Beginners and families want to film from the air without flying a large, heavy or costly machine. They need a white brushless camera quadcopter that sends a live picture to a phone. It flies indoors and outdoors in dry, calm weather, holds its height and place without satellite positioning, and can be seen at dusk. It must fit in a small bag without tools or loose parts. The user changes the battery by hand and must not be able to insert it wrongly.

An infrared obstacle sensor is sold separately. It weighs 5 g and plugs in from above through a four-pole keyed plug of 1.25 mm pitch. The connection must be covered when the sensor is not fitted.

This is a cheap product. The maker is a toy moulder with a small-motor line. Assembly is by hand with ordinary screwdrivers, and moulds should open in a straight line wherever possible.

| Item | Target or limit |
|---|---|
| Volume | 100,000 a year |
| Flying size, over the turning rotors | within 250 × 250 mm |
| Height on the ground | at most 85 mm |
| Carrying size | within 165 × 165 mm |
| Mass with battery, without sensor | at most 160 g |
| Flight on one charge | 15 minutes |
| Full lift, carrying the sensor | at least 1.5 times the weight |
| Camera | 720p; level to straight down within 2 s |
| Pull to remove the battery | 10 to 30 N |
| Charging | micro USB, 5 V, at most 0.5 A |

The designer's answer:

**What the brief asks of the air**

I estimate 135 g, or 140 g with the sensor. Each rotor then carries 0.140 × 9.81 / 4 = 0.34 N in hover. Flight time and carrying size pull against each other: large rotors save power, but they must disappear into a 165 mm square.

**1. Rotor size and spacing**

The motors stand on a 120 mm square and the rotors are 106.5 mm across, so the span is about 227 mm and neighbouring discs clear each other by 13.5 mm. Rotors of 80 mm would need a third more induced power. With about 15 W of the 17 W mean going to the rotors, the total would rise to 22 W, and a 5.0 Wh cell would be empty after 14 minutes.

**2. Blades that fold**

A rigid two-blade propeller of this size, turned to its best angle, still makes the aircraft 195 mm wide. I therefore hinge each blade 4.5 mm from the rotor axis. The two blades of a rotor can lie side by side, the high leading edge of one over the low trailing edge of the other. The pods then set the carrying size: 120 + 26.2 = 146.2 mm.

The hinge is a shoulder screw that tightens on the bell and leaves the blade free. Spin pulls the blade straight, so there is no latch. The blades are nylon (PA6), four of each hand.

**3. Motors sized from hover**

- Ideal hover power is 1.4 W per rotor. At half that efficiency the shaft needs 2.75 W, which at 9,000 rpm (942 rad/s) is 2.9 mN m.
- Full lift at 12,000 rpm needs (12/9)² as much, 5.2 mN m.
- A direct-drive outrunner with a 14 mm stator, nine slots and twelve magnets gives about 4,100 rpm per volt, or 2.3 mN m per ampere. Less 0.2 A idle current, 1.8 A gives 3.7 mN m continuously and 2.5 A gives 5.3 mN m peak.

A gear stage would allow a smaller motor, but it adds noise, wear and parts four times over. The shaft is 2 mm hardened stainless steel in two flanged ball bearings, which carry only about 0.6 N of thrust. The motors are open, so air cools the windings; the dry-weather limit allows this.

**4. One X-shaped body in two shells**

Four separate arms would need smaller moulds but add four joints that must hold the rotor axes true. Two ABS shells with 1.2 mm walls meet at a flat seam and form body, arms and pods together. Six screws from below close them.

Opposite pods are 170 mm apart. If the two mouldings shrink differently by 0.17 %, each pod is out by 0.14 mm. The seam lip therefore has 0.06 mm of play at waist and arms, where it locates, and 0.18 mm round the pods.

**5. Battery through the tail**

A pack under the belly would take the place of the downward camera. A pack loaded from above would have to pass the main board. It slides in from the rear, between the two.

- The pouch is 1,350 mAh: 1.35 × 3.7 = 5.0 Wh. Fifteen minutes at 17 W uses 4.25 Wh.
- Power and USB sockets both face the nose, so the pack charges only outside the aircraft. The charger draws 0.44 A and works only with the cell between 0 and 45 °C.
- An off-centre ridge under the pack passes a notch in the sill one way only.
- Two sprung side catches hold an estimated 17 to 22 N. Squeeze tabs would lock positively but need finger room at the waist.

**6. Camera tilt inside a fork**

A motor in line with the 20 mm head would add its own 21 mm of length to the width. I lay it in the bridge of a 30 mm fork instead, and bring the drive down one arm through gears of 12, 14 and 16 teeth.

- Speed: 39 rpm × 6 × 12/16 = 175°/s. Pulsed to half, the full 90° takes about 1 s.
- Torque: the motor's rated 20 mN m could give 27 mN m at the last gear, before losses. The main load is 2 mN m from a spring washer that stops the head moving within the gears' play.
- An O-ring clutch slips at about 16 mN m, at the stops or under a thumb, so the teeth see 16 / 4 = 4 N.

The pilot aims by the live picture, so there is no position sensor. The head's lowest sweep clears the ground by 4.9 mm.

**7. Electronics on two levels**

The main board lies above the battery with the motor drivers, motion sensor, barometer and receiver. The sensor socket on it is reached through a port under a snap-in hatch.

The video board and downward flow camera lie in a belly box. The video board gives off 1.5 W, so its heat sink stands through the box floor. The fins end 1.8 mm below it, where a hand lifts the aircraft, and bare they could burn. A grille moulded with the box therefore has a bar under each fin, 0.4 mm clear of the metal, and a wall along each side. Its gaps of 1.4 mm let air through but no fingertip, and its sloping ends leave the flow camera a clear view to 44° from straight down. Lights under all four arms serve dusk.

**8. Leads**

Three phase leads and two light leads run inside each arm to keyed plugs. The camera's leads pass through a hollow trunnion. A seven-way loom joins the two boards, with enough slack for the box to be held 20 mm below the belly while it is plugged in.

**Making it at 100,000 a year**

- Shells, hatch, battery case, belly box, button, fork and camera head: moulded ABS. Holes and wells lie along the mould's opening. The fork's rear half needs one slide.
- Legs and blades: moulded PA6, for toughness. The leg mould has one slide for the roots.
- Pinion and tilt wheel: moulded acetal. Idler between them: moulded PA6, which runs dry against acetal. Light lenses: moulded polycarbonate.
- Bell cap: die-cast aluminium, with only spigot, ring seat, nose, bore and threads machined.
- Motor base: turned aluminium. Bell ring: turned steel tube. Laminations: stamped 0.35 mm electrical steel.
- Motor shaft: headed, hardened and ground stainless steel. Circuit boards: FR4.
- Bought: cell, camera and video modules, tilt gear motor, bearings, magnets, connectors, switch and screws.

**Assembly and service**

1. Stack, coat and wind the stators; build the bells; join them on their bases.
2. Lay in the lenses; screw light boards and motors into the lower shell.
3. Drop the loom through the belly, fit the main board and plug in the arms.
4. Close the camera head and gears in the fork; screw it to the belly.
5. Fill the belly box, plug it in while it is held below the belly, and screw it on.
6. Close the upper shell; add legs, hatch and blades.
7. Weld the battery case round cell and charge board; slide it in.

All screws have a cross recess for ordinary small screwdrivers. Blades and legs come off with a screwdriver. The battery case does not open.

**Check against the brief**

| Target | Verdict |
|---|---|
| Flying size 250 mm | Met: about 227 mm |
| Height 85 mm | Met: 73.4 mm, over the hatch's pull tape |
| Carrying size 165 mm | Met: 146.2 mm, with the blades folded inward by hand and nothing taken off |
| Mass 160 g | Estimate 135 g, or up to 150 g by a sum of parts; to be weighed |
| 15 minutes | 15 % of the charge left by calculation at 140 g, but only 3 % at 155 g (19.5 W), the sum of parts with the sensor. If it weighs that, mass must come off or the cell must grow; to be tested |
| Lift 1.5 times | Estimate 245 / 140 = 1.75 at 3.7 V, but 245 / 155 = 1.58 at the upper mass; rotor speed on a low cell to be worked out and tested |
| 5 g sensor, plug and cover | Met: four-pole socket under the hatch |
| 720p, tilt within 2 s | Met by the module; tilt about 1 s, to be tested |
| Live picture to a phone | By the Wi-Fi video board; range and delay to be tested |
| Battery pull 10 to 30 N | Estimate 17 to 22 N for the catches, plus the connector's friction; to be tested |
| Battery one way only | Met by the ridge: turned any other way, 13.7 mm of pack meets a 13.0 mm mouth |
| USB at most 0.5 A | Met: 0.44 A |
| Holding height and place; visible at dusk | To be tested |
| 100,000 a year, cheap | Processes suit the volume; not costed |

**Weak spots I accept, save two that must change before release**

The model does not yet have those changes, a latch for the battery and guards for the blades.

- The battery catches are not a positive lock; a hard tail-first knock can release the pack. In flight the aircraft would then drop on whoever is below, so the pack needs a latch as well, which a finger frees before the pull. That need is missed. The pack stands 7.5 mm out of the waist, with 4.9 mm of height between it and the power button. How a latch fits there, closes by itself, bears a tail-first fall and leaves the button free has still to be worked out.
- The blades turn bare near beginners and indoors, with tips at 67 m/s in full lift. They need guards; how these pack within 165 mm without loose parts, and what they cost in mass, lift and flight time, is open.
- Full lift takes 5.2 of the 5.3 mN m peak torque.
- Folded blades are loose in the bag.
- Charging takes over three hours (1.35 / 0.44).
- The heat sink may run some 45 K above still air on the ground, not counting what the grille holds back. That is 70 °C in a 25 °C room. A hand meets the grille's plastic before the metal, but the video board's temperature has to be measured behind it.
- At the extremes of shrinkage, a pod's seam can show a step of about 0.15 mm.

design.py (build123d, millimetres) builds the pieces and their assembly, and ends with product, the parts list, where each made piece names the folder of its shop programs. Its other words: bodies: what moves as one, the first standing still; joins: how the copies of a body hold; joints: a tree, each at 0 in the pose drawn; after: joints that move first; holds_by: the pair that keeps a setting, or hand, or load; stops: copies that meet at the end of a range; couples: gears, screws, belts and cables; followers: pushed along until they touch; cables: drawn only; order: each copy with the way it comes from, and how far; show: about six seconds of the product at work; comes_out: pulls right out; limbs: a latch, tab or flap that bends as part of its piece; yearly: how many are made in a year; spec: the ratings, loads, sizes and flows of such a product; drives: what moves each axis; tools: tool points with their payload; balances: it walks, flies, swims or balances. Part 1 of 3:

FILE: design.py
"""Brushless camera quadcopter: X shell, four outrunners with folding blades, tilting camera, slide-in battery."""

import math
from functools import cache

from build123d import *


# Shell: nose to -y, heights above the floor
SPAN = 120  # between neighbouring motors
SEAM = 48.5
WAIST = 57
NECK_W, NECK_AT = 13.6, 72  # an arm's width, and how far from the centre
FLANK_END = 50.5  # the flank runs this far along x, into the pod
# Height from the seam at the centre and at the arm's end, reach and steepness of the fall between them, fullness of the section
CROWN = (15.5, 5.5, 55, 2, -0.2)
BELLY = (13.2, 4.5, 54, 4, 0.9)
POD_D, POD_RISE, POD_DROP = 26.2, 14, 11.5  # a pod is two half ellipsoids
POD_TOP, POD_FOOT, POD_MOUTH, POD_EDGE = 57.6, 39.5, 18, 0.5
NECK_BLEND = 2.5
WALL, THIN, RIB = 1.2, 1.0, 0.9  # shells and housings, inner walls, ribs
DRAFT, RIB_DRAFT = 1, 0.6
SKIRT, LIP_H, LIP_PLAY = 0.62, 0.6, 0.06  # stepped lip along the seam
POD_PLAY = 0.18  # of the lip round a pod, where the two shells shrink apart the most
ARMS = (-45, 45, 135, 225)
MOTOR_AT = SPAN / math.sqrt(2)
CORNERS = ((1, -1), (1, 1), (-1, 1), (-1, -1))

# Thread-forming screws: diameter, pilot, clearance hole, boss, well for the head
BIG_D, BIG_PILOT, BIG_CLEAR, BIG_BOSS, BIG_WELL = 1.7, 1.35, 1.9, 3.6, 3.6
SMALL_D, SMALL_PILOT, SMALL_CLEAR, SMALL_BOSS, SMALL_WELL = 1.4, 1.1, 1.6, 3.0, 3.0
BIG_L, SMALL_L, FORK_SCREW_L = 6, 5, 8
NECK_SCREW_AT, WAIST_SCREW_X, PILOT_DEEP, SHELL_CLEAR = 66, 24.2, 6.5, 2  # the screws that close the shell

# Hatch
HATCH_W, HATCH_REAR, HATCH_FRONT, HATCH_R = 24.2, 15.1, -14.8, 7.5
HATCH_CHEEK = (11.3, -5.5)  # where its side turns into the round front
HATCH_GAP, NOTCH_W, NOTCH_DEEP = 0.15, 7, 0.7
POCKET_Z, PORT_W, PORT_L, PORT_Y = 60.4, 10, 6, 8  # pocket and port for the obstacle head
HOOK_Y, HOOK_W, HOOK_T, HOOK_Z, HOOK_BARB = 4.5, 3, 1, 57.2, 0.5  # the main board is bare under the hooks
HOOK_ROOT, HOOK_SLIT, HOOK_SWING = 61.9, 1, 1.3  # slits free a hook up to the roof; it swings back as the hatch tips open
HOOK_RAMP, HOOK_LAND, HOOK_NOSE = 0.5, 0.15, 0.8  # heights of the ramp that lets go, the land and the lead-in
HOOK_CREST = HOOK_Z + 0.1 - HOOK_RAMP
TAPE_W, TAPE_T = 9, 0.1
TAPE_PATH = ((14.6, 63.3), (12.6, 66.6), (9.1, 70), (6.5, 71.9), (3.7, 73.3))  # y, z of the standing pull tape

# Battery, as pushed home
PACK_W, PACK_FOOT, PACK_SEAM, PACK_TOP = 31, 40.5, 47, 53
PACK_REAR, PACK_CORNER, PACK_EDGE = 36, 4, 2.8
PACK_NOSE = -21
PACK_OUT = 19
PACK_WALL, PACK_LIP, BAY_PLAY = 1.1, 0.4, 0.25
GRIP_Y, GRIP_L, GRIP_W, GRIP_H = 32.2, 12, 2, 0.6
LABEL_W, LABEL_REAR, LABEL_L, LABEL_DEEP = 18.4, 24.4, 36, 0.1
CATCH_Y, CATCH_W, CATCH_SLIT, CATCH_TOP, CATCH_ROOT, CATCH_BUMP, BUMP_H = 24.8, 5.6, 1, 50.6, 43.2, 0.8, 1.5
CATCH_HOLD = 50  # the slope of the bump's holding face
RIDGE_X, RIDGE_H, RIDGE_REAR = 1.6, 1.2, 26  # under the pack: it passes the mouth one way up and one way round
CELL_W, CELL_T, CELL_L, CELL_REAR, CELL_TAPE = 27, 9.5, 48.1, 34.4, 0.15  # it has 0.65 to swell
TAB_W, TAB_T, PAD_W, PAD_H, PAD_T = 3.5, 0.4, 24.6, 8, 0.8  # its tabs, and the foam pad on its end
CHARGER_Y, CHARGER_W, CHARGER_H, SMALL_BOARD_T, TAB_X = -16, 26.6, 10, 0.8, (-0.7, 10.2)
THERMISTOR_AT, THERMISTOR_W = (-4.8, -3), 1.5  # the cell's third tab, from the charge board's middle
POWER_X, POWER_W, POWER_H, POWER_T, BLADE_PITCH = 4.5, 9, 5, 2.5, 4.4  # two-blade connector
SLOT_LEAD = 0.5  # funnel of its slots, and taper of its blades
USB_X, USB_W, USB_H = -7.4, 7.5, 2.5  # micro USB type B socket
USB_PITCH, USB_ROWS, USB_PIN_HOLE, USB_LEG_PITCH, USB_LEG_HOLE = 0.65, (0.22, -0.78), 0.45, 7.15, 1.35  # its pins and shell legs
GUIDE_TOP, GUIDE_GAP, RAIL_X, HOLD_X, HOLD_FRONT = 51.2, 9, 7.5, 11, (-3, -18.2)  # the bay
BUTTRESS_X = 22  # backs the wall that a catch holds on
KEEPER_AT, KEEPER_L, KEEPER_RAMP = (1.6, -7.5), 3.8, (2.4, 1.1)  # holds the pack's nose down before it meets the blades
PACK_Z = (PACK_FOOT + PACK_TOP) / 2
BAY_X = PACK_W / 2 + BAY_PLAY

# Main board
BOARD_W, BOARD_T, BOARD_Z, BOARD_R = 43, 1.0, 54, 1
BOARD_NOTCH, BOARD_TONGUE = (-5, -17.5), (-1, 10, -24.2)  # notch for the front rib; tongue for the battery plug
WIRE_HOLE, POWER_HOLE, BOARD_HOLE = 0.9, 1.4, 1.7
BOARD_SCREWS = [(sx * 18.3, sy * 7.8) for sx, sy in CORNERS]
PAD_X, MOTOR_SOCKET_Y, LIGHT_SOCKET_Y, PIN_HOLE, PIN_INSET = 18, 13.7, 19, 0.6, 0.7  # the sockets that lie along its sides
LOOM_X, LOOM_POLES, HEAD_POLES, PLUG_PITCH = 19.1, 7, 4, 1.25
HEAD_TAB = (3.9, -1)  # hold-down tabs of the obstacle head's socket
SOCKET_T, SOCKET_H, PLUG_H, PLUG_GRIP = 3.2, 4.2, 5.4, 0.04
KEEPER_SLOT = (2.2, 5.2)
BARO_AT, AERIAL_AT, FOAM_W, FOAM_H = (-3, -6.3), (-19.4, -1.5), 5.4, 3

# Arm lights
LENS_AT, LENS_L, LENS_W, LENS_SEAT, LENS_SLOPE, LENS_DEEP = 54, 10, 4.4, 44.4, 13, 3.8
FIN_AT, FIN_L, FIN_T = 58.5, 3, 1.3  # backs the light board against a finger on the lens
LIGHT_SCREW_AT, LIGHT_PAD_AT, LIGHT_FROM, LIGHT_TO, LIGHT_PAD_PITCH = 46, 42.2, 40.4, 60, 2.6
LIGHT_TOP = LENS_SEAT + THIN + SMALL_BOARD_T

# Legs: control points of a strut's centre line, and its section from root to skid
STRUT = ((25.5, 29.5, 36), (32, 36, 26), (32.6, 39, 12), (31.6, 42, 1.4), (30.3, 36, 1.4), (30.3, 26, 1.4))
ROOT_W, ROOT_T, STRUT_W, SKID_W, SKID_T = 8.6, 4.5, 5.2, 3.6, 2.8
SPIGOT_D, SPIGOT_H = 3.4, 4
LUG_Y, LUG_W, LUG_T = 23.2, 4.6, 2  # takes a screw from below
LEG_X, LEG_Y, LEG_Z = STRUT[0]

# Belly box and power button
BOX_W, BOX_REAR, BOX_FOOT, BOX_CORNER, BOX_EDGE = 30, 28, 25, 2.5, 1.6
BELLY_Z = 34.5
SPRUE_Y, SPRUE_D = -5.8, 3  # the stub of the lower shell's sprue
BOX_SCREWS = [(sx * 12.3, y) for sx in (1, -1) for y in (-7.4, 22.8)]
BUTTON_D, BUTTON_T = 10.5, 1.6
BUTTON_STEM, BUTTON_FLANGE = 3.4, 7.6
BUTTON_PLAY, SWITCH_TRAVEL, BUTTON_SPARE = 0.25, 0.25, 0.25  # before it meets the switch, to work it, and left under its head
BUTTON_TRAVEL = BUTTON_PLAY + SWITCH_TRAVEL
SWITCH_W, SWITCH_H, SWITCH_BODY_H, SWITCH_KEY, SWITCH_LEGS = 6, 4.3, 3.5, 3.5, (9, 4.5)
KEY_BOARD_W, KEY_BOARD_H, KEY_PAD_X = 16, 8.2, 5.9
BOX_DOWELS, DOWEL_D, DOWEL_H, DOWEL_PLAY = ((12.3, 18.9), (-12.3, -10.9)), 1.6, 1.4, 0.1
VIDEO_W, VIDEO_L, VIDEO_Y, VIDEO_Z, FLOW_Y, FLOW_D = 24, 22, 6.3, 30.2, 13.7, 5
VIDEO_SCREWS, VIDEO_REST = ((-9.2, FLOW_Y), (9.2, FLOW_Y)), (10.9, -3.3)
# Sockets that lie on the video board: poles, the middle of the back, and the way the mouth faces
VIDEO_SOCKETS = {"loom": (LOOM_POLES, 2.2, 1, 0), "camera": (4, -2.2, 8.2, -90), "tilt": (2, -8.6, 8.2, -90), "key": (2, 0, 8.6, 90)}
SINK_W, SINK_L, SINK_H, SINK_Y, SINK_GAP, CAN_H = 20, 14, 6, 2.4, 0.6, 1  # on the radio's can, with its fins through the box's floor
SINK_BASE, SINK_FINS, SINK_FIN_T = 1.2, 9, 0.8
GRILLE_W, GRILLE_T, GRILLE_GAP = 1, 1, 0.4  # the bars under the fins, and their distance from the metal
GRILLE_Z = VIDEO_Z - CAN_H - SINK_H - GRILLE_GAP  # top of the bars
VENT_Y, VENT_L, VENT_H = (0, 6, 12), 4, 2.6  # outlets in both sides, above the video board
LOOM_SLOT = (9.4, 13, 5.3)  # x from, x to, half length: the loom's plug passes
LOOP_Y, LOOP_Z = 16, 39.2  # the loom's spare length
BUTTON_Z = (BOX_FOOT + WALL + BELLY_Z) / 2
BUTTON_NECK = 2 * WALL + 0.15  # flange, wall and the wall's draft
KEY_BOARD_Y = BOX_REAR - BUTTON_NECK - BUTTON_PLAY - SWITCH_H

# Camera head and its fork
HEAD_W, HEAD_H, HEAD_FRONT, HEAD_CORNER, HEAD_EDGE = 20, 12, 6.8, 2, 1.1
HEAD_REAR, HEAD_SCREWS = 5.5, ((6.5, 3), (-6.5, -3))
TILT_Y, TILT_Z, FORK_R, FORK_GAP = -19.5, 13.5, 5.9, 20.8
BRIDGE_Z, FORK_SCREW_X, FORK_SCREW_Z = 23, 8.6, 23.2  # the screws lie at the roots of the arms, which stops and gears prise apart
FORK_SEAT = 4.2  # of their heads, behind the split: sunk, so that the belly box passes them
SHELF_W, SHELF_L, SHELF_T, GUSSET_H, SHELF_SCREWS = 14.6, 6, 1.6, 5, ((4.4, -10.2), (-4.4, -10.2))
TONGUE_Y, TONGUE_L = -10.5, 4  # on the belly: locates and clocks the shelf
FORK_LIP, HEAD_LIP_L = (9.2, 19), 7  # stepped lips that locate the halves
TRUNNION_D, TRUNNION_BORE, JOURNAL_D, DRIVE_D = 5.6, 2, 4, 3.2  # the hollow one and the driven one
TRUNNION_PLAY, GEAR_PLAY = 0.2, 0.1  # in the bearings of the hollow trunnion, and of journal and idler
CLUTCH_CORD, CLUTCH_BORE, CLUTCH_DEEP = 1, 4.7, 1.3  # seat of an O-ring 3 x 1 in the tilt wheel
DRAG_D, DRAG_BORE, DRAG_T, DRAG_H = 7, 4.2, 0.08, 0.6  # curved spring washer beside the head, which the fork flattens to 0.4
FLAG_R, FLAG_W, FLAG_T, STOP_R = 4.1, 1.8, 1.8, 3.1
CAMERA_W, CAMERA_FRONT, CAMERA_REAR, CAMERA_LENS = 8, 4.2, 1.8, 6
MODULE, PINION_Z, IDLER_Z, WHEEL_Z, GEAR_W, BACKLASH, AXLE_D = 0.5, 12, 14, 16, 1.9, 0.06, 2
GEARMOTOR_D, GEARMOTOR_L, GEARMOTOR_SHAFT, GEARMOTOR_FLAT, CRADLES = 6, 21, 2, 0.5, (-6, 4.5)
GEARBOX_L, LEAD_IN = 8.8, 0.25
PINION_RELIEF_D, WHEEL_RELIEF_D, RELIEF_DEEP = 4.5, 7.8, 0.25  # room in the fork for the gate marks on these gears' inner faces
LEAD_X, LEAD_Z, LEAD_W, LEAD_H = 10.5, 27.9, 6.2, 3.2  # window in the fork that the leads' plugs pass
IDLER_AT = TILT_Z + MODULE * (WHEEL_Z + IDLER_Z) / 2
PINION_AT = IDLER_AT + MODULE * (IDLER_Z + PINION_Z) / 2
GEAR_X = -(FORK_GAP + BOX_W) / 4
JOURNAL_X = FORK_GAP / 2 + WALL + 0.1
BOX_FRONT = TILT_Y + FORK_R + 0.1

# Outrunner 1403, 9 slots and 12 poles; heights from the base's underside
MOTOR_Z = 51.5
BELL_D, BELL_TOP, CAP_T, RING_FOOT = 17, 12.5, 1.2, 4.6
WINDOW_R, NARROW_SPOKE, WIDE_SPOKE, WINDOW_CORNER = (2.6, 6.9), 1.5, 3.8, 0.8
RING_WALL, SPIGOT_L, CAP_BOSS_D, CAP_BOSS_H, HUB_D, NOSE_D, NOSE_H = 0.6, 1.6, 3.6, 2.5, 4.6, 2.9, 0.4
POLES, MAGNET_T, MAGNET_H, MAGNET_ARC, AIR_GAP, GLUE = 12, 0.7, 5, 23, 0.2, 0.02
COMB_H, COMB_PLAY = 0.7, 0.3  # teeth on the spigot space the magnets, with so many degrees to spare
SLOTS, SHEETS, SHEET_T, YOKE_D, TOOTH_W, SHOE_T, SLOT_MOUTH, SLOT_CORNER = 9, 9, 0.35, 8.2, 1.4, 0.55, 1.1, 0.2
COIL_R, COIL_W, COIL_END, COAT = (4.25, 6), (2.6, 3.6), 0.9, 0.1
NOTCH = (0.7, 0.35)  # in a sheet's bore, for the stacking mandrel's key
FLANGE_D, FLANGE_T, SHOULDER_D, TUBE_D, TUBE_TOP, RECESS_D, RECESS_H = 13.6, 2.6, 7.4, 6.5, 8.5, 6.5, 0.7
MOUNT_R, MOUNT_D, MOUNT_PITCH, MOUNT_CLEAR, MOUNT_L = 5, 1.6, 0.35, 1.8, 4  # three M1.6
SHAFT_D, SHAFT_END, GROOVE_D, GROOVE_W, HUB_GRIP = 2, -1.5, 1.5, 0.5, 0.02  # groove for DIN 6799 size 1.5
BEARING_D, BEARING_W, BEARING_FLANGE, BEARING_LIP, INNER_RING_D, BALL_D = 5, 2.5, 6.2, 0.6, 2.9, 0.8  # MF52ZZ
SEAT_D, SEAT_LEAD = 4.99, 0.15
SHIM_D, SHIM_T, CLIP_D, CLIP_T = 3, 0.2, 4, 0.4
RING_BORE = BELL_D - 2 * RING_WALL
STATOR_D = RING_BORE - 2 * (MAGNET_T + AIR_GAP)
MOUNT_SEAT = MOTOR_Z + FLANGE_T - 0.1 - MOUNT_L
CAP_NOSE = TUBE_TOP + BEARING_LIP
MAGNET_TOP = BELL_TOP - CAP_T - SPIGOT_L
STACK_H = SHEETS * SHEET_T
STACK_Z = TUBE_TOP - STACK_H
CLIP_TOP = RECESS_H - BEARING_LIP - SHIM_T - 0.05

# Folding blades
PIVOT_R, BOSS_D, BOSS_H, SCREW_HEAD_D = 4.5, 5.5, 4, 3.9
SCREW_HEAD_H, SHOULDER_SCREW_D, SHOULDER_L, SCREW_THREAD_L, BLADE_PLAY = 1, 2.4, 3, 2.4, 0.15
# Along the blade: leading edge, trailing edge, height of the leading edge, pitch angle, thickness
BLADE = ((1.6, 1.9, -1.9, 3.3, 7, 1.5), (3.5, 2.8, -2.6, 3.5, 12, 1.4), (6.5, 4.4, -4.1, 4, 17, 1.3), (10, 5.5, -5.9, 4.4, 18, 1.2),
         (15, 5.7, -7.4, 4.7, 17, 1.15), (20, 5.6, -8, 4.8, 16, 1.1), (26, 5.2, -7.9, 4.7, 14, 1.05), (32, 4.7, -7.2, 4.5, 12, 1),
         (38, 4.1, -6, 4.3, 10.5, 0.95), (44, 3.3, -4.2, 4, 9, 0.9), (48.8, 2.5, -2.6, 3.8, 8, 0.85))
CAMBER, TRAILING_T, TIP_CORNER = 0.04, 0.45, (1.5, 0.6)
# For each arm: its blades' hand, the angle of the bell, and how far each blade is folded
ROTORS = (("A", 29, (14, -120)), ("B", 100, (-70, -106)), ("A", 105, (-73, 111)), ("B", 7, (19, -129)))


def peg(x, y, root, tip, d, draft=DRAFT):
    """A drafted boss or core pin along z, d across at its tip."""
    way = math.copysign(1, tip - root)
    plane = Plane(origin=(x, y, root), x_dir=(1, 0, 0), z_dir=(0, 0, way))
    if not draft:
        return Solid.make_cylinder(d / 2, abs(tip - root), plane)
    return Solid.make_cone(d / 2 + abs(tip - root) * math.tan(math.radians(draft)), d / 2, abs(tip - root), plane)


def block(xs, ys, root, tip, draft=RIB_DRAFT, corner=0):
    """A drafted rib, pad or pocket along z, which spans xs and ys at its root."""
    with BuildPart() as solid:
        with BuildSketch(Plane.XY.offset(root)):
            with Locations((sum(xs) / 2, sum(ys) / 2)):
                sizes = abs(xs[1] - xs[0]), abs(ys[1] - ys[0])
                RectangleRounded(*sizes, corner) if corner else Rectangle(*sizes)
        extrude(amount=abs(tip - root), dir=(0, 0, math.copysign(1, tip - root)), taper=draft)
    return solid.part.solid()


def about(middle, width):
    return middle - width / 2, middle + width / 2


def polar(r, angle):
    return r * math.cos(math.radians(angle)), r * math.sin(math.radians(angle))


def in_row(poles):
    return [(k - (poles - 1) / 2) * PLUG_PITCH for k in range(poles)]


def pointed(solid, way, lead=LEAD_IN):
    """A pin with a lead-in chamfer on the end that points that way."""
    return solid.chamfer(lead, None, solid.faces().sort_by(Axis((0, 0, 0), way))[-1].edges())


def turned(points):
    """A solid of revolution about z, from its outline as (radius, z)."""
    with BuildPart() as solid:
        with BuildSketch(Plane.XZ):
            Polygon(*points, align=None)
        revolve(axis=Axis.Z)
    return solid.part


def tub(xs, ys, rim, floor, corner, edge):
    """A drafted, round-edged body from its rim to its floor."""
    solid = block(xs, ys, rim, floor, DRAFT, corner)
    return solid.fillet(edge, solid.faces().sort_by(Axis.Z)[-1 if floor > rim else 0].edges())


def flank(r):
    """Each flank is the curve y^2 - x^2 = flank(r): a hyperbola that opens a little toward the neck."""
    waist = WAIST / 2
    return waist**2 + (NECK_W * NECK_AT - waist**2) * (r**3 - waist**3) / (NECK_AT**3 - waist**3)


def flank_point(x):
    y = WAIST / 2
    for _ in range(12):
        y = math.sqrt(x * x + flank(math.hypot(x, y)))
    return Vector(x, y)


def rise_squared(x, y, form):
    """The square of the skin's height from the seam: a dome that falls along the arms and rounds off to the flanks."""
    centre, end, reach, fall, full = form
    r = math.hypot(x, y)
    across = ((y * y - x * x) / flank(r)) ** 2
    return (end + (centre - end) * math.exp(-((r / reach) ** fall))) ** 2 * (1 - across) * (1 + full * across)


def skin_section(along, side, inset):
    """A section of the skin from an arm's back to its flank; along runs from 0 at the waist to 1 in the pod."""
    form, arm, end = CROWN if side > 0 else BELLY, Vector(1, 1).normalized(), flank_point(FLANK_END)
    back, edge = arm * end.dot(arm) * along, flank_point(FLANK_END * along)

    def point(angle):
        p, e = back + (edge - back) * math.sin(math.radians(angle)), 1e-4
        z = math.sqrt(rise_squared(p.X, p.Y, form)) if angle < 90 else 0
        slope = [(rise_squared(p.X - dx, p.Y - dy, form) - rise_squared(p.X + dx, p.Y + dy, form)) / (2 * e) for dx, dy in ((e, 0), (0, e))]
        normal = Vector(*slope, 2 * z * side).normalized()
        if along == 1:
            normal -= arm * normal.dot(arm)
        return Vector(p.X, p.Y, SEAM + side * z) - normal * inset

    step = 90 / 8
    ways = [(point(step / 100) - point(-step / 100)) * 50, Vector(0, 0, (SEAM - point(90 - step / 100).Z) * 100)]
    return Edge.make_spline([point(k * step) for k in range(9)], ways, parameters=list(range(9)), scale=False)


def pod(side, inset):
    """Half a motor pod about the z axis."""
    radius, height = POD_D / 2 - inset, (POD_RISE if side > 0 else POD_DROP) - inset
    flat = POD_TOP - SEAM + inset if side > 0 else SEAM - POD_FOOT - inset
    with BuildPart() as half:
        with BuildSketch(Plane.XZ) as outline:
            Ellipse(radius, height)
            Rectangle(POD_D, flat, align=(Align.MIN, Align.MIN if side > 0 else Align.MAX), mode=Mode.INTERSECT)
            if not inset:
                fillet(outline.vertices().group_by(Axis.Y)[-1 if side > 0 else 0].sort_by(Axis.X)[-1], POD_EDGE)
        revolve(axis=Axis.Z)
    return half.part.solid().translate((0, 0, SEAM))


@cache
def skin(side, inset=0):
    """The airframe above (1) or below (-1) the seam as a solid, or the same lying inset inside it."""
    sections = [skin_section((k / 12) ** 1.3, side, inset) for k in range(13)]
    middle = Plane(origin=(0, 0, 0), z_dir=(1, -1, 0))
    cheek, last = Shell.make_loft([Wire([s]) for s in sections]).face(), sections[-1]
    other = last.mirror(middle)
    arm = [cheek, cheek.mirror(middle), Face(Wire([last, other, Edge.make_line(last @ 1, other @ 1)]))]
    faces = [face.rotate(Axis.Z, 90 * k) for k in range(4) for face in arm]
    rim = [e for e in Shell(faces).edges() if abs(e.center().Z - SEAM) < 1e-4]
    cross = Solid(Shell([*faces, Face(Wire(rim))])).fix()
    whole = cross.fuse(*[pod(side, inset).rotate(Axis.Z, a).translate(polar(MOTOR_AT, a)) for a in ARMS]).solid()
    if inset:
        return whole
    on = lambda kind: [e for f in whole.faces() if (f.geom_type == GeomType.BSPLINE) == kind and f.geom_type != GeomType.PLANE for e in f.edges()]
    necks = {e for e in on(True) if e in on(False)}
    return whole.fillet(NECK_BLEND, necks)


def seam_face(side, inset):
    return skin(side, inset).faces().filter_by(GeomType.PLANE).sort_by(SortBy.AREA)[-1]


def on_arms(*solids):
    """Copies on all four arms of what is drawn on an arm along +x."""
    return [solid.rotate(Axis.Z, a) for a in ARMS for solid in solids]


SHELL_SCREWS = [polar(NECK_SCREW_AT, a) for a in ARMS] + [(WAIST_SCREW_X, 0), (-WAIST_SCREW_X, 0)]
MOUNTS = [(MOTOR_AT + polar(MOUNT_R, a)[0], polar(MOUNT_R, a)[1]) for a in (0, 120, 240)]
LEG_ROOTS = [(sx * LEG_X, sy * LEG_Y) for sx, sy in CORNERS]
LEG_SCREWS = [(sx * LEG_X, sy * LUG_Y) for sx, sy in CORNERS]


def hatch_outline(grow=0):
    half, (cheek_x, cheek_y) = HATCH_W / 2 + grow, HATCH_CHEEK
    rear, r = HATCH_REAR + grow, HATCH_R + grow
    with BuildSketch() as outline:
        with BuildLine():
            Line((0, rear), (half - r, rear))
            RadiusArc((half - r, rear), (half, rear - r), r)
            Line((half, rear - r), (half, 0))
            Spline((half, 0), (cheek_x + grow, cheek_y - grow / 4), (0, HATCH_FRONT - grow), tangents=((0, -1), (-1, 0)), tangent_scalars=(1, 1.45))
            mirror(about=Plane.YZ)
        make_face()
    return outline.face()


def hatch_prism(grow, low, high=SEAM + CROWN[0] + 2):
    return Solid.extrude(hatch_outline(grow).translate((0, 0, low)), (0, 0, high - low))


@cache
def bay_mouth():
    """The battery's way through the rear waist."""
    with BuildPart() as way:
        with BuildSketch(Plane.XZ.offset(-PACK_REAR - 5)):
            with Locations((0, PACK_Z)):
                RectangleRounded(2 * BAY_X, PACK_TOP - PACK_FOOT + 2 * BAY_PLAY, PACK_EDGE)
        extrude(amount=PACK_REAR + 5 - BOARD_W / 2 - 1)
    return way.part


def catch_way():
    """Lets the bumps of the battery's catches through the mouth."""
    return block(about(0, PACK_W + 2 * (CATCH_BUMP + BAY_PLAY)), (WAIST / 2 - 3, PACK_REAR + 5), SEAM, CATCH_TOP + BAY_PLAY)


def ridge_way():
    """Lets the ridge under the battery through the mouth's sill."""
    return block(about(RIDGE_X, THIN + 2 * BAY_PLAY + 0.2), (BOX_REAR - 3, PACK_REAR), PACK_FOOT, PACK_FOOT - RIDGE_H - BAY_PLAY)


def keeper():
    """Reaches through the main board to the battery's lid, with a ramp toward the mouth."""
    (x, y), (run, rise), tip = KEEPER_AT, KEEPER_RAMP, PACK_TOP + BAY_PLAY
    rear = y + KEEPER_L / 2
    with BuildPart() as fin:
        add(block(about(x, WALL + 0.3), about(y, KEEPER_L), POCKET_Z - THIN / 2, tip))
        with BuildSketch(Plane.YZ.offset(x)):
            Polygon((rear - run, tip), (rear, tip), (rear, tip + rise), align=None)
        extrude(amount=WALL, both=True, mode=Mode.SUBTRACT)
    return fin.part


@cache
def make_upper_shell():
    top, hold = SEAM + CROWN[0] + 1, PACK_TOP + BAY_PLAY
    pocket_wall = HATCH_W / 2 + HATCH_GAP
    with BuildPart() as inside:
        loft([hatch_outline(HATCH_GAP + THIN + (z - POCKET_Z + THIN) * math.tan(math.radians(DRAFT))).translate((0, 0, z)) for z in (POCKET_Z - THIN, top)])
        add([peg(x, y, top, SEAM, BIG_BOSS, RIB_DRAFT) for x, y in SHELL_SCREWS])
        add([peg(x, y, SEAM, SEAM + PILOT_DEEP, BIG_PILOT - 0.08, RIB_DRAFT) for x, y in SHELL_SCREWS], mode=Mode.SUBTRACT)
        for s in (1, -1):
            # ribs that hold the battery down, and the ledge that the hatch's hook catches under
            add(block(about(s * HOLD_X, WALL + 0.3), (BOARD_W / 2 + 0.5, WAIST / 2 + 4), top, hold))
            add(block((s * pocket_wall, s * (pocket_wall + THIN)), (HOOK_Y - HOOK_W / 2 - 1, HOOK_Y + HOOK_W / 2 + HOOK_SWING + 0.2), POCKET_Z - THIN, HOOK_Z))
        add(block(about(HOLD_FRONT[0], WALL + 0.3), (-WAIST / 2 - 4, HOLD_FRONT[1]), top, hold))
        add(skin(1, SKIRT), mode=Mode.INTERSECT)
    with BuildPart() as fins:
        roof = SEAM + math.sqrt(rise_squared(*polar(FIN_AT, 45), CROWN)) - WALL / 2
        add(on_arms(block(about(FIN_AT, FIN_L), about(0, FIN_T), roof, LIGHT_TOP + 0.15)))
    with BuildPart() as shell:
        add(skin(1))
        add(skin(1, WALL), mode=Mode.SUBTRACT)
        add(inside.part)
        extrude(seam_face(1, SKIRT) - [Face(Wire.make_circle(BIG_BOSS / 2 + 0.3, Plane((x, y, SEAM)))) for x, y in SHELL_SCREWS],
                amount=LIP_H + LIP_PLAY, dir=(0, 0, 1), mode=Mode.SUBTRACT)
        # the lip locates the shells at the waist and along the arms, and is eased round the pods
        add(on_arms(peg(MOTOR_AT, 0, SEAM, SEAM + LIP_H + LIP_PLAY, POD_D - 2 * (SKIRT + LIP_PLAY - POD_PLAY), 0)), mode=Mode.SUBTRACT)
        add([fins.part, keeper()])
        add([*on_arms(peg(MOTOR_AT, 0, SEAM + 2, top, POD_MOUTH, 0)), bay_mouth(), hatch_prism(HATCH_GAP, POCKET_Z)], mode=Mode.SUBTRACT)
        add(catch_way(), mode=Mode.SUBTRACT)
        with BuildSketch(Plane.XY.offset(POCKET_Z)):
            with Locations((0, PORT_Y)):
                RectangleRounded(PORT_W, PORT_L, 1)
            with Locations(*[(s * (pocket_wall - 1), HOOK_Y + HOOK_W / 2 + HOOK_SWING) for s in (1, -1)]):
                Rectangle(2, HOOK_SWING + HOOK_W + 0.3, align=(Align.CENTER, Align.MAX))
        extrude(amount=-THIN, mode=Mode.SUBTRACT)
    return shell.part


def hatch_room(wall):
    with BuildPart() as room:
        add(hatch_prism(-wall, POCKET_Z - 1))
        add(skin(1, wall), mode=Mode.INTERSECT)
        add(block(about(0, NOTCH_W + 2 * wall), (HATCH_REAR - NOTCH_DEEP - wall, HATCH_REAR), POCKET_Z - 1, SEAM + CROWN[0], 0), mode=Mode.SUBTRACT)
    return room.part


def hook_gaps():
    """Where the rim gives way to the hooks and their slits."""
    return [block((s * (HATCH_W / 2 - 2 * WALL), s * (HATCH_W / 2 + 1)), about(HOOK_Y, HOOK_W + 2 * HOOK_SLIT), POCKET_Z, HOOK_ROOT) for s in (1, -1)]


@cache
def make_hatch():
    half, top = HATCH_W / 2, SEAM + CROWN[0] + 1
    with BuildPart() as hatch:
        add(hatch_prism(0, POCKET_Z))
        add(skin(1), mode=Mode.INTERSECT)
        add([hatch_room(WALL), block(about(0, NOTCH_W), (HATCH_REAR - NOTCH_DEEP, HATCH_REAR + 1), POCKET_Z, top, 0)], mode=Mode.SUBTRACT)
        add(hook_gaps(), mode=Mode.SUBTRACT)
        with BuildSketch(Plane.XZ.offset(-HOOK_Y)):  # snap hooks, which bend by 2 % and which 9 N on the tape pull out
            tip = HOOK_CREST - HOOK_LAND - HOOK_NOSE
            Polygon((half - HOOK_T, HOOK_ROOT), (half - HOOK_T + 0.1, tip), (half - 0.05, tip), (half + HOOK_BARB, HOOK_CREST - HOOK_LAND),
                    (half + HOOK_BARB, HOOK_CREST), (half + 0.04, HOOK_CREST + HOOK_RAMP), (half, HOOK_ROOT), align=None)
            mirror(about=Plane.YZ)
        extrude(amount=HOOK_W / 2, both=True)
    return hatch.part


def make_pull_tape():
    face = HATCH_REAR - NOTCH_DEEP
    with BuildPart() as strip:
        with BuildSketch(Plane.YZ):
            Polygon(*TAPE_PATH, *[(y + TAPE_T * 0.7, z + TAPE_T * 0.7) for y, z in TAPE_PATH[::-1]], align=None)
        extrude(amount=TAPE_W / 2, both=True)
        add(block(about(0, NOTCH_W - 0.4), (face, face + 2.5 * TAPE_T), POCKET_Z + 0.1, TAPE_PATH[0][1] + TAPE_T, 0))  # stuck in the notch
    return strip.part


def plinth(inset):
    """The flat belly that carries the box and the fork."""
    xs, ys = about(0, BOX_W - 2 * inset), (TILT_Y - FORK_R + inset, BOX_REAR - inset)
    return block(xs, ys, BELLY_Z + inset, PACK_FOOT - BAY_PLAY + inset, -DRAFT, BOX_CORNER - inset)


def lens_prism(grow, root, tip, draft=DRAFT):
    with BuildPart() as solid:
        with BuildSketch(Plane.XY.offset(root)):
            with Locations((LENS_AT, 0)):
                SlotOverall(LENS_L + 2 * grow, LENS_W + 2 * grow)
        extrude(amount=abs(tip - root), dir=(0, 0, math.copysign(1, tip - root)), taper=draft)
    return solid.part.solid()


def tongue_prism(play, deep):
    with BuildPart() as solid:
        with BuildSketch(Plane.XY.offset(BELLY_Z)):
            with Locations((0, TONGUE_Y)):
                SlotOverall(TONGUE_L + play, DOWEL_D + play, rotation=90)
        extrude(amount=-deep)
    return solid.part.solid()


def lower_shell_wells(grow=0):
    """The wells for screw heads and the sockets for the legs, all open downward."""
    low = BELLY_Z - 1
    well = lambda x, y, top, d: peg(x, y, low, top + grow, d + 2 * grow, RIB_DRAFT)
    return [*[well(x, y, SEAM - WALL, BIG_WELL) for x, y in SHELL_SCREWS], *on_arms(*[well(x, y, MOUNT_SEAT, BIG_WELL) for x, y in MOUNTS]),
            *[well(x, y, LEG_Z + SPIGOT_H + 0.1, SPIGOT_D + 0.1) for x, y in LEG_ROOTS]]


@cache
def make_lower_shell():
    low, floor, rail = BELLY_Z + 0.3, BELLY_Z + WALL, PACK_FOOT - 0.05
    tongue = SKIRT + LIP_PLAY
    with BuildPart() as beyond:
        add(block(about(0, 2 * SPAN), about(0, 2 * SPAN), 0, SEAM, 0))
        add([skin(-1, tongue), plinth(tongue)], mode=Mode.SUBTRACT)
    with BuildPart() as inside:
        for s in (1, -1):
            # the bay: guide walls with a gap for the loom and a notch for the catch, rails, and a stop for the nose
            xs = (s * (BAY_X - 0.1), s * (BAY_X + WALL + 0.1))
            add([block(xs, ys, low, GUIDE_TOP) for ys in ((PACK_NOSE - 2, -GUIDE_GAP / 2), (GUIDE_GAP / 2, CATCH_Y - 2), (CATCH_Y + 0.7, WAIST / 2 + 1.5))])
            add(block((s * (BAY_X + WALL / 2), s * BUTTRESS_X), about(CATCH_Y + 1.6, WALL), low, GUIDE_TOP))
            add(block(about(s * RAIL_X, THIN), (PACK_NOSE + 2, BOX_REAR - WALL / 2), low, rail))
            add(block(about(s * HOLD_X, WALL), (-WAIST / 2 - 3, PACK_NOSE + 0.1), low, SEAM - 0.5))
        add(block(about(POWER_X, WALL), (-WAIST / 2 - 1, PACK_NOSE - POWER_T - 0.1), low, SEAM - 0.5))  # backs the battery plug
        add([peg(x, y, low, BOARD_Z, SMALL_BOSS, RIB_DRAFT) for x, y in BOARD_SCREWS])
        add([peg(x, y, low, PACK_FOOT - 0.7, SMALL_BOSS + 0.2) for x, y in (*BOX_SCREWS, *SHELF_SCREWS)])
        add([peg(x, y, low, SEAM, BIG_WELL + 2 * RIB, RIB_DRAFT) for x, y in SHELL_SCREWS])
        add([peg(x, y, low, LEG_Z + SPIGOT_H + 0.1 + WALL, SPIGOT_D + 2 * WALL) for x, y in LEG_ROOTS])
        add([peg(x, y, low, LEG_Z + BIG_L - LUG_T + 0.5, BIG_BOSS) for x, y in LEG_SCREWS])
        # motor posts, each with a rib that centres the base's flange
        pilot = block((FLANGE_D / 2 - 0.1, FLANGE_D / 2 + 2.4), about(0, WALL), low, MOTOR_Z + 0.8)
        add(on_arms(*[peg(x, y, low, MOTOR_Z, BIG_WELL + 2 * RIB, RIB_DRAFT) for x, y in MOUNTS],
                    *[pilot.rotate(Axis.Z, a).translate((MOTOR_AT, 0)) for a in (0, 120, 240)]))
        # seat of a lens, boss for its board, and the web between them
        add(on_arms(lens_prism(THIN + 0.25, low, LENS_SEAT), peg(LIGHT_SCREW_AT, 0, low, LENS_SEAT + THIN, SMALL_BOSS),
                    block((LIGHT_SCREW_AT, LENS_AT - LENS_L / 2), about(0, SMALL_BOSS - 0.2), low, LENS_SEAT)))
        add(beyond.part, mode=Mode.SUBTRACT)
    with BuildPart() as pads:
        with BuildSketch(Plane.XY.offset(LEG_Z)):
            Ellipse(ROOT_W / 2 + 0.3, ROOT_T / 2 + 0.6)
        with BuildSketch(Plane.XY.offset(LEG_Z + 4)):
            Ellipse(ROOT_W / 2 + 1.1, ROOT_T / 2 + 1.4)
        loft()
    with BuildPart() as shell:
        add([skin(-1), plinth(0), *[pads.part.translate(at) for at in LEG_ROOTS], *[peg(x, y, LEG_Z + 2, LEG_Z, LUG_W) for x, y in LEG_SCREWS]])
        add([skin(-1, WALL), plinth(WALL)], mode=Mode.SUBTRACT)
        extrude(seam_face(-1, tongue) - seam_face(-1, WALL), amount=LIP_H, dir=(0, 0, 1))
        add([bay_mouth(), ridge_way()], mode=Mode.SUBTRACT)
        add(inside.part)
        # dowels for the belly box, and the tongue for the fork's shelf
        add([pointed(pin, (0, 0, -1)) for pin in (*[peg(x, y, BELLY_Z, BELLY_Z - DOWEL_H, DOWEL_D, 0) for x, y in BOX_DOWELS], tongue_prism(0, DOWEL_H))])
        add(peg(0, SPRUE_Y, BELLY_Z, BELLY_Z - DOWEL_H, SPRUE_D))
        add([*lower_shell_wells(), *on_arms(lens_prism(0.08, LENS_SEAT, low, RIB_DRAFT))], mode=Mode.SUBTRACT)
        add([*[peg(x, y, low, SEAM, SHELL_CLEAR, 0) for x, y in SHELL_SCREWS], *[peg(x, y, LEG_Z, SEAM, BIG_PILOT, 0) for x, y in LEG_SCREWS],
             *on_arms(*[peg(x, y, POD_FOOT, MOTOR_Z, MOUNT_CLEAR, 0) for x, y in MOUNTS]),
             *on_arms(peg(LIGHT_SCREW_AT, 0, LENS_SEAT + THIN, LENS_SEAT + THIN - SMALL_L + 0.1, SMALL_PILOT, 0)),
             *[peg(x, y, BOARD_Z, BOARD_Z - SMALL_L + 0.2, SMALL_PILOT, 0) for x, y in BOARD_SCREWS],
             *[peg(x, y, BELLY_Z, PACK_FOOT, SMALL_PILOT, 0) for x, y in (*BOX_SCREWS, *SHELF_SCREWS)],
             block(LOOM_SLOT[:2], about(0, 2 * LOOM_SLOT[2]), BELLY_Z, floor, 0, 1)], mode=Mode.SUBTRACT)
    return shell.part


def strut_sections(count=20):
    """Plane, width and thickness of a strut's sections, which turn from the level root to stand square to the strut."""
    line = Edge.make_bezier(*STRUT)
    for f in (k / count for k in range(count + 1)):
        way, square, root = line % f, min(1, 4 * f), max(0, 1 - 2 * f) ** 2
        normal = Vector(0, way.Y, way.Z).normalized() * square * (2 - square) + Vector(0, 0, -1) * (1 - square) ** 2
        wide = SKID_W + (STRUT_W - SKID_W) * (1 - f**3) ** 2 + (ROOT_W - STRUT_W) * root
        yield Plane(origin=line @ f, x_dir=(1, 0, 0), z_dir=normal), wide, SKID_T + (ROOT_T - SKID_T) * root


def lug_hole(s):
    return peg(LEG_X, s * LUG_Y, LEG_Z, LEG_Z - LUG_T, BIG_CLEAR, 0)


@cache
def make_leg():
    with BuildPart() as leg:
        for plane, wide, thick in strut_sections():
            with BuildSketch(plane):
                Ellipse(wide / 2, thick / 2)
        loft()
        with BuildSketch(Plane(origin=STRUT[-1], x_dir=(1, 0, 0), z_dir=(0, -1, 0))):
            Ellipse(SKID_W / 2, SKID_T / 2)
        extrude(amount=STRUT[-1][1])
        add(pointed(peg(LEG_X, LEG_Y, LEG_Z, LEG_Z + SPIGOT_H, SPIGOT_D, RIB_DRAFT), (0, 0, 1), 0.4))
        with BuildSketch(Plane.XY.offset(LEG_Z)):  # the lug
            with Locations((LEG_X, LUG_Y)):
                Circle(LUG_W / 2)
                Rectangle(LUG_W, LEG_Y - LUG_Y, align=(Align.CENTER, Align.MIN))
        extrude(amount=-LUG_T)
        add(lug_hole(1), mode=Mode.SUBTRACT)
        mirror(about=Plane.XZ)
    return leg.part


def lens_body(inset):
    with BuildPart() as body:
        add(lens_prism(-inset, LENS_SEAT + THIN, BELLY_Z))
        split(bisect_by=Plane(Location((LENS_AT, 0, LENS_SEAT - LENS_DEEP), (0, -LENS_SLOPE, 0))).offset(inset))
    return body.part


@cache
def make_lens():
    with BuildPart() as lens:
        add(lens_body(0))
        fillet(lens.faces().sort_by(Axis.Z)[0].edges(), 0.5)
        add(lens_prism(THIN, LENS_SEAT, LENS_SEAT + THIN, 0))
        add(lens_body(THIN + 0.05), mode=Mode.SUBTRACT)
    return lens.part


@cache
def make_motor_base():
    bore, lead = SEAT_D / 2, SEAT_LEAD
    with BuildPart() as base:
        add(turned([(bore + lead, RECESS_H), (RECESS_D / 2, RECESS_H), (RECESS_D / 2, 0), (FLANGE_D / 2 - 0.3, 0), (FLANGE_D / 2, 0.3), (FLANGE_D / 2, FLANGE_T),
                    (SHOULDER_D / 2, FLANGE_T), (SHOULDER_D / 2, STACK_Z), (TUBE_D / 2, STACK_Z), (TUBE_D / 2, TUBE_TOP - 0.2), (TUBE_D / 2 - 0.2, TUBE_TOP),
                    (bore + lead, TUBE_TOP), (bore, TUBE_TOP - lead), (bore, RECESS_H + lead)]))
        with PolarLocations(MOUNT_R, 3):
            Hole(MOUNT_D / 2)
    return base.part


def slot_corners():
    """The slot that opens toward +x, from the yoke past a tooth and its shoe."""
    on_tooth = lambda r: Vector(math.sqrt(r * r - TOOTH_W**2 / 4), -TOOTH_W / 2).rotate(Axis.Z, 180 / SLOTS)
    shoe = STATOR_D / 2 - SHOE_T
    half = [*[(at.X, at.Y) for at in (on_tooth(YOKE_D / 2), on_tooth(shoe - 0.1))], (shoe, SLOT_MOUTH / 2), (STATOR_D / 2 + 0.3, SLOT_MOUTH / 2)]
    return [*[(x, -y) for x, y in half], *half[::-1]]


def stator_slot():
    with BuildSketch() as slot:
        Polygon(*slot_corners(), align=None)
        fillet(slot.vertices(), SLOT_CORNER)
    return slot.sketch


def notch_corners():
    """The notch in the bore, under the tooth on -x."""
    wide, deep = NOTCH
    near, far = deep - TUBE_D / 2, -TUBE_D / 2 - deep
    return [(near, wide / 2), (far, wide / 2), (far, -wide / 2), (near, -wide / 2)]


def make_lamination():
    with BuildSketch() as notch:
        Polygon(*notch_corners(), align=None)
        fillet(notch.vertices(), SLOT_CORNER)
    with BuildPart() as sheet:
        with BuildSketch():
            Circle(STATOR_D / 2)
            Circle(TUBE_D / 2 + GLUE, mode=Mode.SUBTRACT)
            add(notch.sketch, mode=Mode.SUBTRACT)
            with PolarLocations(0, SLOTS):
                add(stator_slot(), mode=Mode.SUBTRACT)
        extrude(amount=SHEET_T)
    return sheet.part


def make_stator_coat():
    """Lines the slots and covers both ends of the stack; bore and pole faces are masked."""
    lined = offset(stator_slot(), -COAT)
    with BuildPart() as coat:
        with BuildSketch(Plane.XY.offset(STACK_Z - COAT)):
            Circle(STATOR_D / 2 - COAT)
            Circle(SHOULDER_D / 2 + COAT, mode=Mode.SUBTRACT)
            with PolarLocations(0, SLOTS):
                add(lined, mode=Mode.SUBTRACT)
        extrude(amount=STACK_H + 2 * COAT)
        with BuildSketch(Plane.XY.offset(STACK_Z)):
            Circle(STATOR_D / 2)
            with PolarLocations(0, SLOTS):
                add(stator_slot(), mode=Mode.SUBTRACT)
        extrude(amount=STACK_H, mode=Mode.SUBTRACT)
    return coat.part


def make_winding():
    with BuildPart() as coil:
        for r, wide in zip(COIL_R, COIL_W):
            with BuildSketch(Plane.YZ.offset(r)):
                RectangleRounded(wide, STACK_H + 2 * COIL_END, wide / 2 - 0.35)
        loft()
        Box(STATOR_D, TOOTH_W + 2 * COAT + 0.02, STACK_H + 2 * COAT + 0.02, mode=Mode.SUBTRACT)
    with BuildPart() as winding:
        with Locations((0, 0, STACK_Z + STACK_H / 2)), PolarLocations(0, SLOTS, start_angle=180):
            add(coil.part)
        # the crossings from coil to coil, which join the three phases in delta
        add(turned([(SHOULDER_D / 2 + 0.15, STACK_Z - 2 * COAT), (COIL_R[0] + 0.3, STACK_Z - 2 * COAT), (COIL_R[0] + 0.3, STACK_Z - 0.7), (SHOULDER_D / 2 + 0.15, STACK_Z - 0.7)]))
    return winding.part


def bell_windows():
    with BuildSketch() as windows:
        Circle(WINDOW_R[1])
        Circle(WINDOW_R[0], mode=Mode.SUBTRACT)
        Rectangle(BELL_D, WIDE_SPOKE, mode=Mode.SUBTRACT)
        Rectangle(NARROW_SPOKE, BELL_D, mode=Mode.SUBTRACT)
        fillet([v for v in windows.vertices() if math.hypot(v.X, v.Y) > WINDOW_R[0] + 1], WINDOW_CORNER)
        fillet([v for v in windows.vertices() if math.hypot(v.X, v.Y) < WINDOW_R[0] + 0.01], 0.4)
    return windows.sketch

def ring_sector(inner, outer, top, height, arc):
    with BuildPart() as sector:
        with BuildSketch(Plane.XZ):
            with Locations((inner, top)):
                Rectangle(outer - inner, height, align=(Align.MIN, Align.MAX))
        revolve(axis=Axis.Z, revolution_arc=arc)
    return sector.part


@cache
def cap_casting(stock=0):
    """The bell's cap before its holes, with stock on the faces that are turned."""
    under, nose, spigot = BELL_TOP - CAP_T, CAP_NOSE, RING_BORE / 2 - GLUE + stock
    comb = MAGNET_TOP - COMB_H
    with BuildPart() as cap:
        add(turned([(0, BELL_TOP), (BELL_D / 2 - 0.35, BELL_TOP), (BELL_D / 2, BELL_TOP - 0.35), (BELL_D / 2, under - stock), (spigot, under - stock),
                    (spigot, comb + 0.2), (spigot - 0.2, comb), (WINDOW_R[1] + 0.3, comb), (WINDOW_R[1] + 0.1, under),
                    (HUB_D / 2, under), (HUB_D / 2 - 0.1, nose + NOSE_H), (NOSE_D / 2, nose + NOSE_H), (NOSE_D / 2, nose - stock), (0, nose - stock)]))
        with PolarLocations(0, POLES, start_angle=-COMB_PLAY):  # pockets that space the magnets and stop them
            add(ring_sector(WINDOW_R[1], BELL_D / 2, MAGNET_TOP, 2 * COMB_H, MAGNET_ARC + 2 * COMB_PLAY), mode=Mode.SUBTRACT)
        with BuildSketch(Plane.XY.offset(under)):  # beam that takes the blade screws
            SlotCenterToCenter(2 * PIVOT_R, CAP_BOSS_D)
        extrude(amount=CAP_BOSS_H - CAP_T, dir=(0, 0, -1), taper=4)
        extrude(bell_windows().translate((0, 0, BELL_TOP)), amount=CAP_T, dir=(0, 0, -1), mode=Mode.SUBTRACT)
    return cap.part


def make_bell_cap():
    with BuildPart() as cap:
        add(cap_casting())
        with Locations((0, 0, BELL_TOP)):
            Hole(SHAFT_D / 2)
            with Locations((PIVOT_R, 0), (-PIVOT_R, 0)):
                Hole(MOUNT_D / 2)
    return cap.part


def make_bell_ring():
    with BuildPart() as ring:
        with BuildSketch(Plane.XY.offset(RING_FOOT)):
            Circle(BELL_D / 2)
            Circle(RING_BORE / 2, mode=Mode.SUBTRACT)
        extrude(amount=BELL_TOP - CAP_T - RING_FOOT)
    return ring.part


def make_magnet():
    return ring_sector(RING_BORE / 2 - MAGNET_T, RING_BORE / 2 - GLUE, MAGNET_TOP, MAGNET_H, MAGNET_ARC)


def shaft_outline(r, seat):
    """Radius r in the bearings, and seat where it is pressed into the cap."""
    lead = 0.2 + r - SHAFT_D / 2
    step = [(r, CAP_NOSE + 0.2), (seat, CAP_NOSE + 0.4)] if seat > r else []
    return [(0, SHAFT_END), (r - lead, SHAFT_END), (r, SHAFT_END + lead), *step, (seat, BELL_TOP - lead), (seat - lead, BELL_TOP), (0, BELL_TOP)]


def make_motor_shaft():
    with BuildPart() as shaft:
        add(turned(shaft_outline(SHAFT_D / 2, (SHAFT_D + HUB_GRIP) / 2)))
        add(turned([(GROOVE_D / 2, CLIP_TOP), (SHAFT_D, CLIP_TOP), (SHAFT_D, CLIP_TOP - GROOVE_W), (GROOVE_D / 2, CLIP_TOP - GROOVE_W)]), mode=Mode.SUBTRACT)
    return shaft.part


def ball_track(play):
    return Solid.make_torus((BEARING_D + SHAFT_D) / 4, BALL_D / 2 + play, Plane.XY.offset(BEARING_W / 2))


def make_bearing_outer_ring():
    shield, race = INNER_RING_D / 2 + 0.1, BEARING_D / 2 - 0.4
    with BuildPart() as ring:
        add(turned([(shield, 0.15), (race, 0.15), (race, 0), (BEARING_FLANGE / 2, 0), (BEARING_FLANGE / 2, BEARING_LIP), (BEARING_D / 2, BEARING_LIP),
                    (BEARING_D / 2, BEARING_W), (race, BEARING_W), (race, BEARING_W - 0.15), (shield, BEARING_W - 0.15)]))
        add(ball_track(0.03), mode=Mode.SUBTRACT)
    return ring.part


def washer(outside, bore, height):
    with BuildPart() as ring:
        with BuildSketch():
            Circle(outside / 2)
            Circle(bore / 2, mode=Mode.SUBTRACT)
        extrude(amount=height)
    return ring.part


def make_bearing_inner_ring():
    with BuildPart() as ring:
        add([washer(INNER_RING_D, SHAFT_D, BEARING_W), ball_track(0)])  # with its row of balls
    return ring.part


def make_shim():
    return washer(SHIM_D, SHAFT_D + 0.1, SHIM_T)


def make_clip():
    with BuildPart() as clip:
        add(washer(CLIP_D, GROOVE_D, CLIP_T))
        add(block((0, CLIP_D), about(0, 0.85 * GROOVE_D), 0, CLIP_T, 0), mode=Mode.SUBTRACT)
    return clip.part


def camber_line(row, f):
    """A point of a section's mean line: f runs from 0 at the nose to 1 at the tail."""
    x, lead, trail, z, pitch, _ = row
    chord = lead - trail
    return Vector(x, lead - f * chord, z - f * chord * math.tan(math.radians(pitch)) + 4 * CAMBER * chord * f * (1 - f))


def blade_section(row):
    """A cambered section with a round nose and a blunt tail."""

    def point(f, face):
        half = TRAILING_T / 2 * f + (row[-1] - TRAILING_T * 0.3) * 1.2 * math.sqrt(f) * (1 - f)
        return camber_line(row, f) + Vector(0, 0, face * half)

    stations = (1, 0.75, 0.5, 0.28, 0.12, 0.03)
    points = [*[point(f, 1) for f in stations], point(0, 0), *[point(f, -1) for f in stations[::-1]]]
    return Face(Wire([Edge.make_spline(points, parameters=list(range(len(points)))), Edge.make_line(points[-1], points[0])]))


@cache
def make_blade_b():
    """Turns anticlockwise, seen from above."""
    (x0, lead0, trail0, *_), (x1, lead1, trail1, *_) = BLADE[-2:]
    with BuildSketch() as corners:  # what rounds the tip
        Polygon((x0, lead0 + 0.1), (x1 - 0.05, lead1 - 0.1), (x1 - 0.05, trail1 + 0.15), (x0, trail0 - 0.2), align=None)
        for corner, radius in zip(corners.vertices().group_by(Axis.X)[-1].sort_by(Axis.Y, reverse=True), TIP_CORNER):
            fillet(corners.vertices().sort_by_distance(corner)[0], radius)
    with BuildPart() as blade:
        loft([blade_section(row) for row in BLADE])
        add(block((x1 - 2, x1 + 1), about(0, 12), 0, 2 * BOSS_H, 0) - Solid.extrude(corners.face(), (0, 0, 2 * BOSS_H)), mode=Mode.SUBTRACT)
        add(turned([(0, 0), (BOSS_D / 2 - 0.05, 0), (BOSS_D / 2, BOSS_H - 1), (BOSS_D / 2, BOSS_H - 0.15), (BOSS_D / 2 - 0.15, BOSS_H), (0, BOSS_H)]))
        with Locations((0, 0, BOSS_H + 1)):
            CounterBoreHole((SHOULDER_SCREW_D + BLADE_PLAY) / 2, (SCREW_HEAD_D + 0.2) / 2, BOSS_H + 1 - SHOULDER_L + BLADE_PLAY)
    return blade.part


@cache
def make_blade_a():
    """Turns clockwise."""
    with BuildPart() as blade:
        add(mirror(make_blade_b(), about=Plane.XZ, mode=Mode.PRIVATE))
    return blade.part


def cross_recess(top, span, deep):
    with BuildPart() as recess:
        with BuildSketch(Plane.XY.offset(top)):
            Rectangle(span, span / 4)
            Rectangle(span / 4, span)
        extrude(amount=-deep)
        add(turned([(0, top), (span / 2, top), (span / 5, top - deep), (0, top - deep)]), mode=Mode.INTERSECT)
    return recess.part


def make_blade_screw():
    """Its shoulder tightens on the cap and leaves the blade free; its tip stays clear of the coils."""
    top, r = SHOULDER_L + SCREW_HEAD_H, SCREW_HEAD_D / 2
    with BuildPart() as screw:
        add(turned([(0, -SCREW_THREAD_L), (MOUNT_D / 2 - 0.2, -SCREW_THREAD_L), (MOUNT_D / 2, 0.2 - SCREW_THREAD_L), (MOUNT_D / 2, 0), (SHOULDER_SCREW_D / 2, 0),
                    (SHOULDER_SCREW_D / 2, SHOULDER_L), (r, SHOULDER_L), (r, top - 0.3), (r - 0.4, top), (0, top)]))
        add(cross_recess(top, 2.2, 1.1), mode=Mode.SUBTRACT)
    return screw.part


def pan_screw(d, length, head, high, point):
    with BuildPart() as screw:
        add(turned([(0, -length), (max(d / 2 - point, 0.15), -length), (d / 2, point - length), (d / 2, 0), (head / 2, 0), (head / 2, 0.55 * high), (0.33 * head, high), (0, high)]))
        add(cross_recess(high, d, 0.65 * high), mode=Mode.SUBTRACT)
    return screw.part


def tapping_screw(d, length):
    return pan_screw(d, length, 1.9 * d, 0.83 * d, 0.8 * d)


def make_shell_screw():
    return tapping_screw(BIG_D, BIG_L)


def make_small_screw():
    return tapping_screw(SMALL_D, SMALL_L)


def make_fork_screw():
    return tapping_screw(SMALL_D, FORK_SCREW_L)


def make_motor_screw():
    return pan_screw(MOUNT_D, MOUNT_L, 3.2, 1.3, 0.2)


def pack_body(floor, inset=0):
    way = math.copysign(1, floor - PACK_SEAM)
    return tub(about(0, PACK_W - 2 * inset), (PACK_NOSE + inset, PACK_REAR - inset), PACK_SEAM, floor - way * inset, PACK_CORNER - inset, PACK_EDGE - inset)


def pack_band(inset, low, high):
    return block(about(0, PACK_W - 2 * inset), (PACK_NOSE + inset, PACK_REAR - inset), low, high, 0, PACK_CORNER - inset)


def pack_ports():
    """Windows in the nose for the power and the charging socket."""
    return [block(about(x, w + 0.3), (PACK_NOSE - 1, PACK_NOSE + 2), *about(PACK_Z, h + 0.3), 0) for x, w, h in ((POWER_X, POWER_W, POWER_H), (USB_X, USB_W, USB_H))]


def pack_half(floor):
    with BuildPart() as ribs:  # slots for the charge board
        for s in (1, -1):
            for y in (CHARGER_Y - 0.05 - WALL / 2, CHARGER_Y + SMALL_BOARD_T + 0.05 + WALL / 2):
                add(block((s * (CHARGER_W / 2 - 0.8), s * PACK_W / 2), about(y, WALL), floor, PACK_SEAM + math.copysign(1, floor - PACK_SEAM)))
        add(pack_body(floor, PACK_WALL / 2), mode=Mode.INTERSECT)
    with BuildPart() as half:
        add(pack_body(floor))
        add(pack_body(floor, PACK_WALL), mode=Mode.SUBTRACT)
        add(ribs.part)
    return half.part


def catch_slits(s):
    xs = s * (PACK_W / 2 - 2), s * (PACK_W / 2 + 1)
    return [block(xs, about(y, CATCH_SLIT), CATCH_ROOT, CATCH_TOP, -RIB_DRAFT) for y in about(CATCH_Y, CATCH_W + CATCH_SLIT)]


@cache
def make_battery_tray():
    side, back = PACK_W / 2, 0.3 + (CATCH_BUMP + 0.2) / math.tan(math.radians(CATCH_HOLD))
    with BuildPart() as tray:
        add(pack_half(PACK_FOOT))
        add(block(about(RIDGE_X, THIN), (PACK_NOSE + PACK_EDGE + 0.2, RIDGE_REAR), PACK_FOOT, PACK_FOOT - RIDGE_H))
        add(pack_band(PACK_WALL / 2 + 0.03, PACK_SEAM, PACK_SEAM + PACK_LIP) - pack_band(PACK_WALL, PACK_SEAM, PACK_SEAM + PACK_LIP))
        add(pack_ports(), mode=Mode.SUBTRACT)
        for s in (1, -1):
            # a catch: a tongue of the side wall, with a bump that has a ramp each way; the pair holds 17 to 22 N, fifty times the pack's weight
            add(block((s * (side - PACK_WALL), s * side), about(CATCH_Y, CATCH_W), PACK_SEAM, CATCH_TOP))
            add(catch_slits(s), mode=Mode.SUBTRACT)
            with BuildSketch(Plane.XY.offset(CATCH_TOP)):
                Polygon(*[(s * (side + out), CATCH_Y + y) for out, y in ((-0.2, -1.9), (CATCH_BUMP, -0.2), (CATCH_BUMP, 0.3), (-0.2, back))][::s], align=None)
            extrude(amount=BUMP_H, dir=(0, 0, -1))
    return tray.part


def catch_windows():
    return [block((s * (PACK_W / 2 - 1.5), s * PACK_W), about(CATCH_Y, CATCH_W + 2 * CATCH_SLIT), PACK_SEAM - 0.5, PACK_TOP + 1, -DRAFT) for s in (1, -1)]


@cache
def make_battery_lid():
    with BuildPart() as lid:
        add(pack_half(PACK_TOP))
        add([pack_band(PACK_WALL / 2, PACK_SEAM, PACK_SEAM + PACK_LIP + 0.05), *pack_ports(), *catch_windows()], mode=Mode.SUBTRACT)
        add(block(about(0, LABEL_W), (LABEL_REAR - LABEL_L, LABEL_REAR), PACK_TOP - LABEL_DEEP, PACK_TOP, 0, 0.5), mode=Mode.SUBTRACT)
        with BuildSketch(Plane.XY.offset(PACK_TOP)):
            with Locations((0, GRIP_Y)):
                SlotOverall(GRIP_L, GRIP_W)
        extrude(amount=GRIP_H, taper=35)
    return lid.part


def cell_tabs(play=0):
    """Plus and minus from the protection circuit, which lies under the tape on the pouch's end, and the lead of its thermistor."""
    tabs = [*[(x, 0, TAB_W) for x in TAB_X], (*THERMISTOR_AT, THERMISTOR_W)]
    return [block(about(x, wide + play), (CHARGER_Y + SMALL_BOARD_T, CELL_REAR - CELL_L + 1), *about(PACK_Z + z, TAB_T + play), 0) for x, z, wide in tabs]
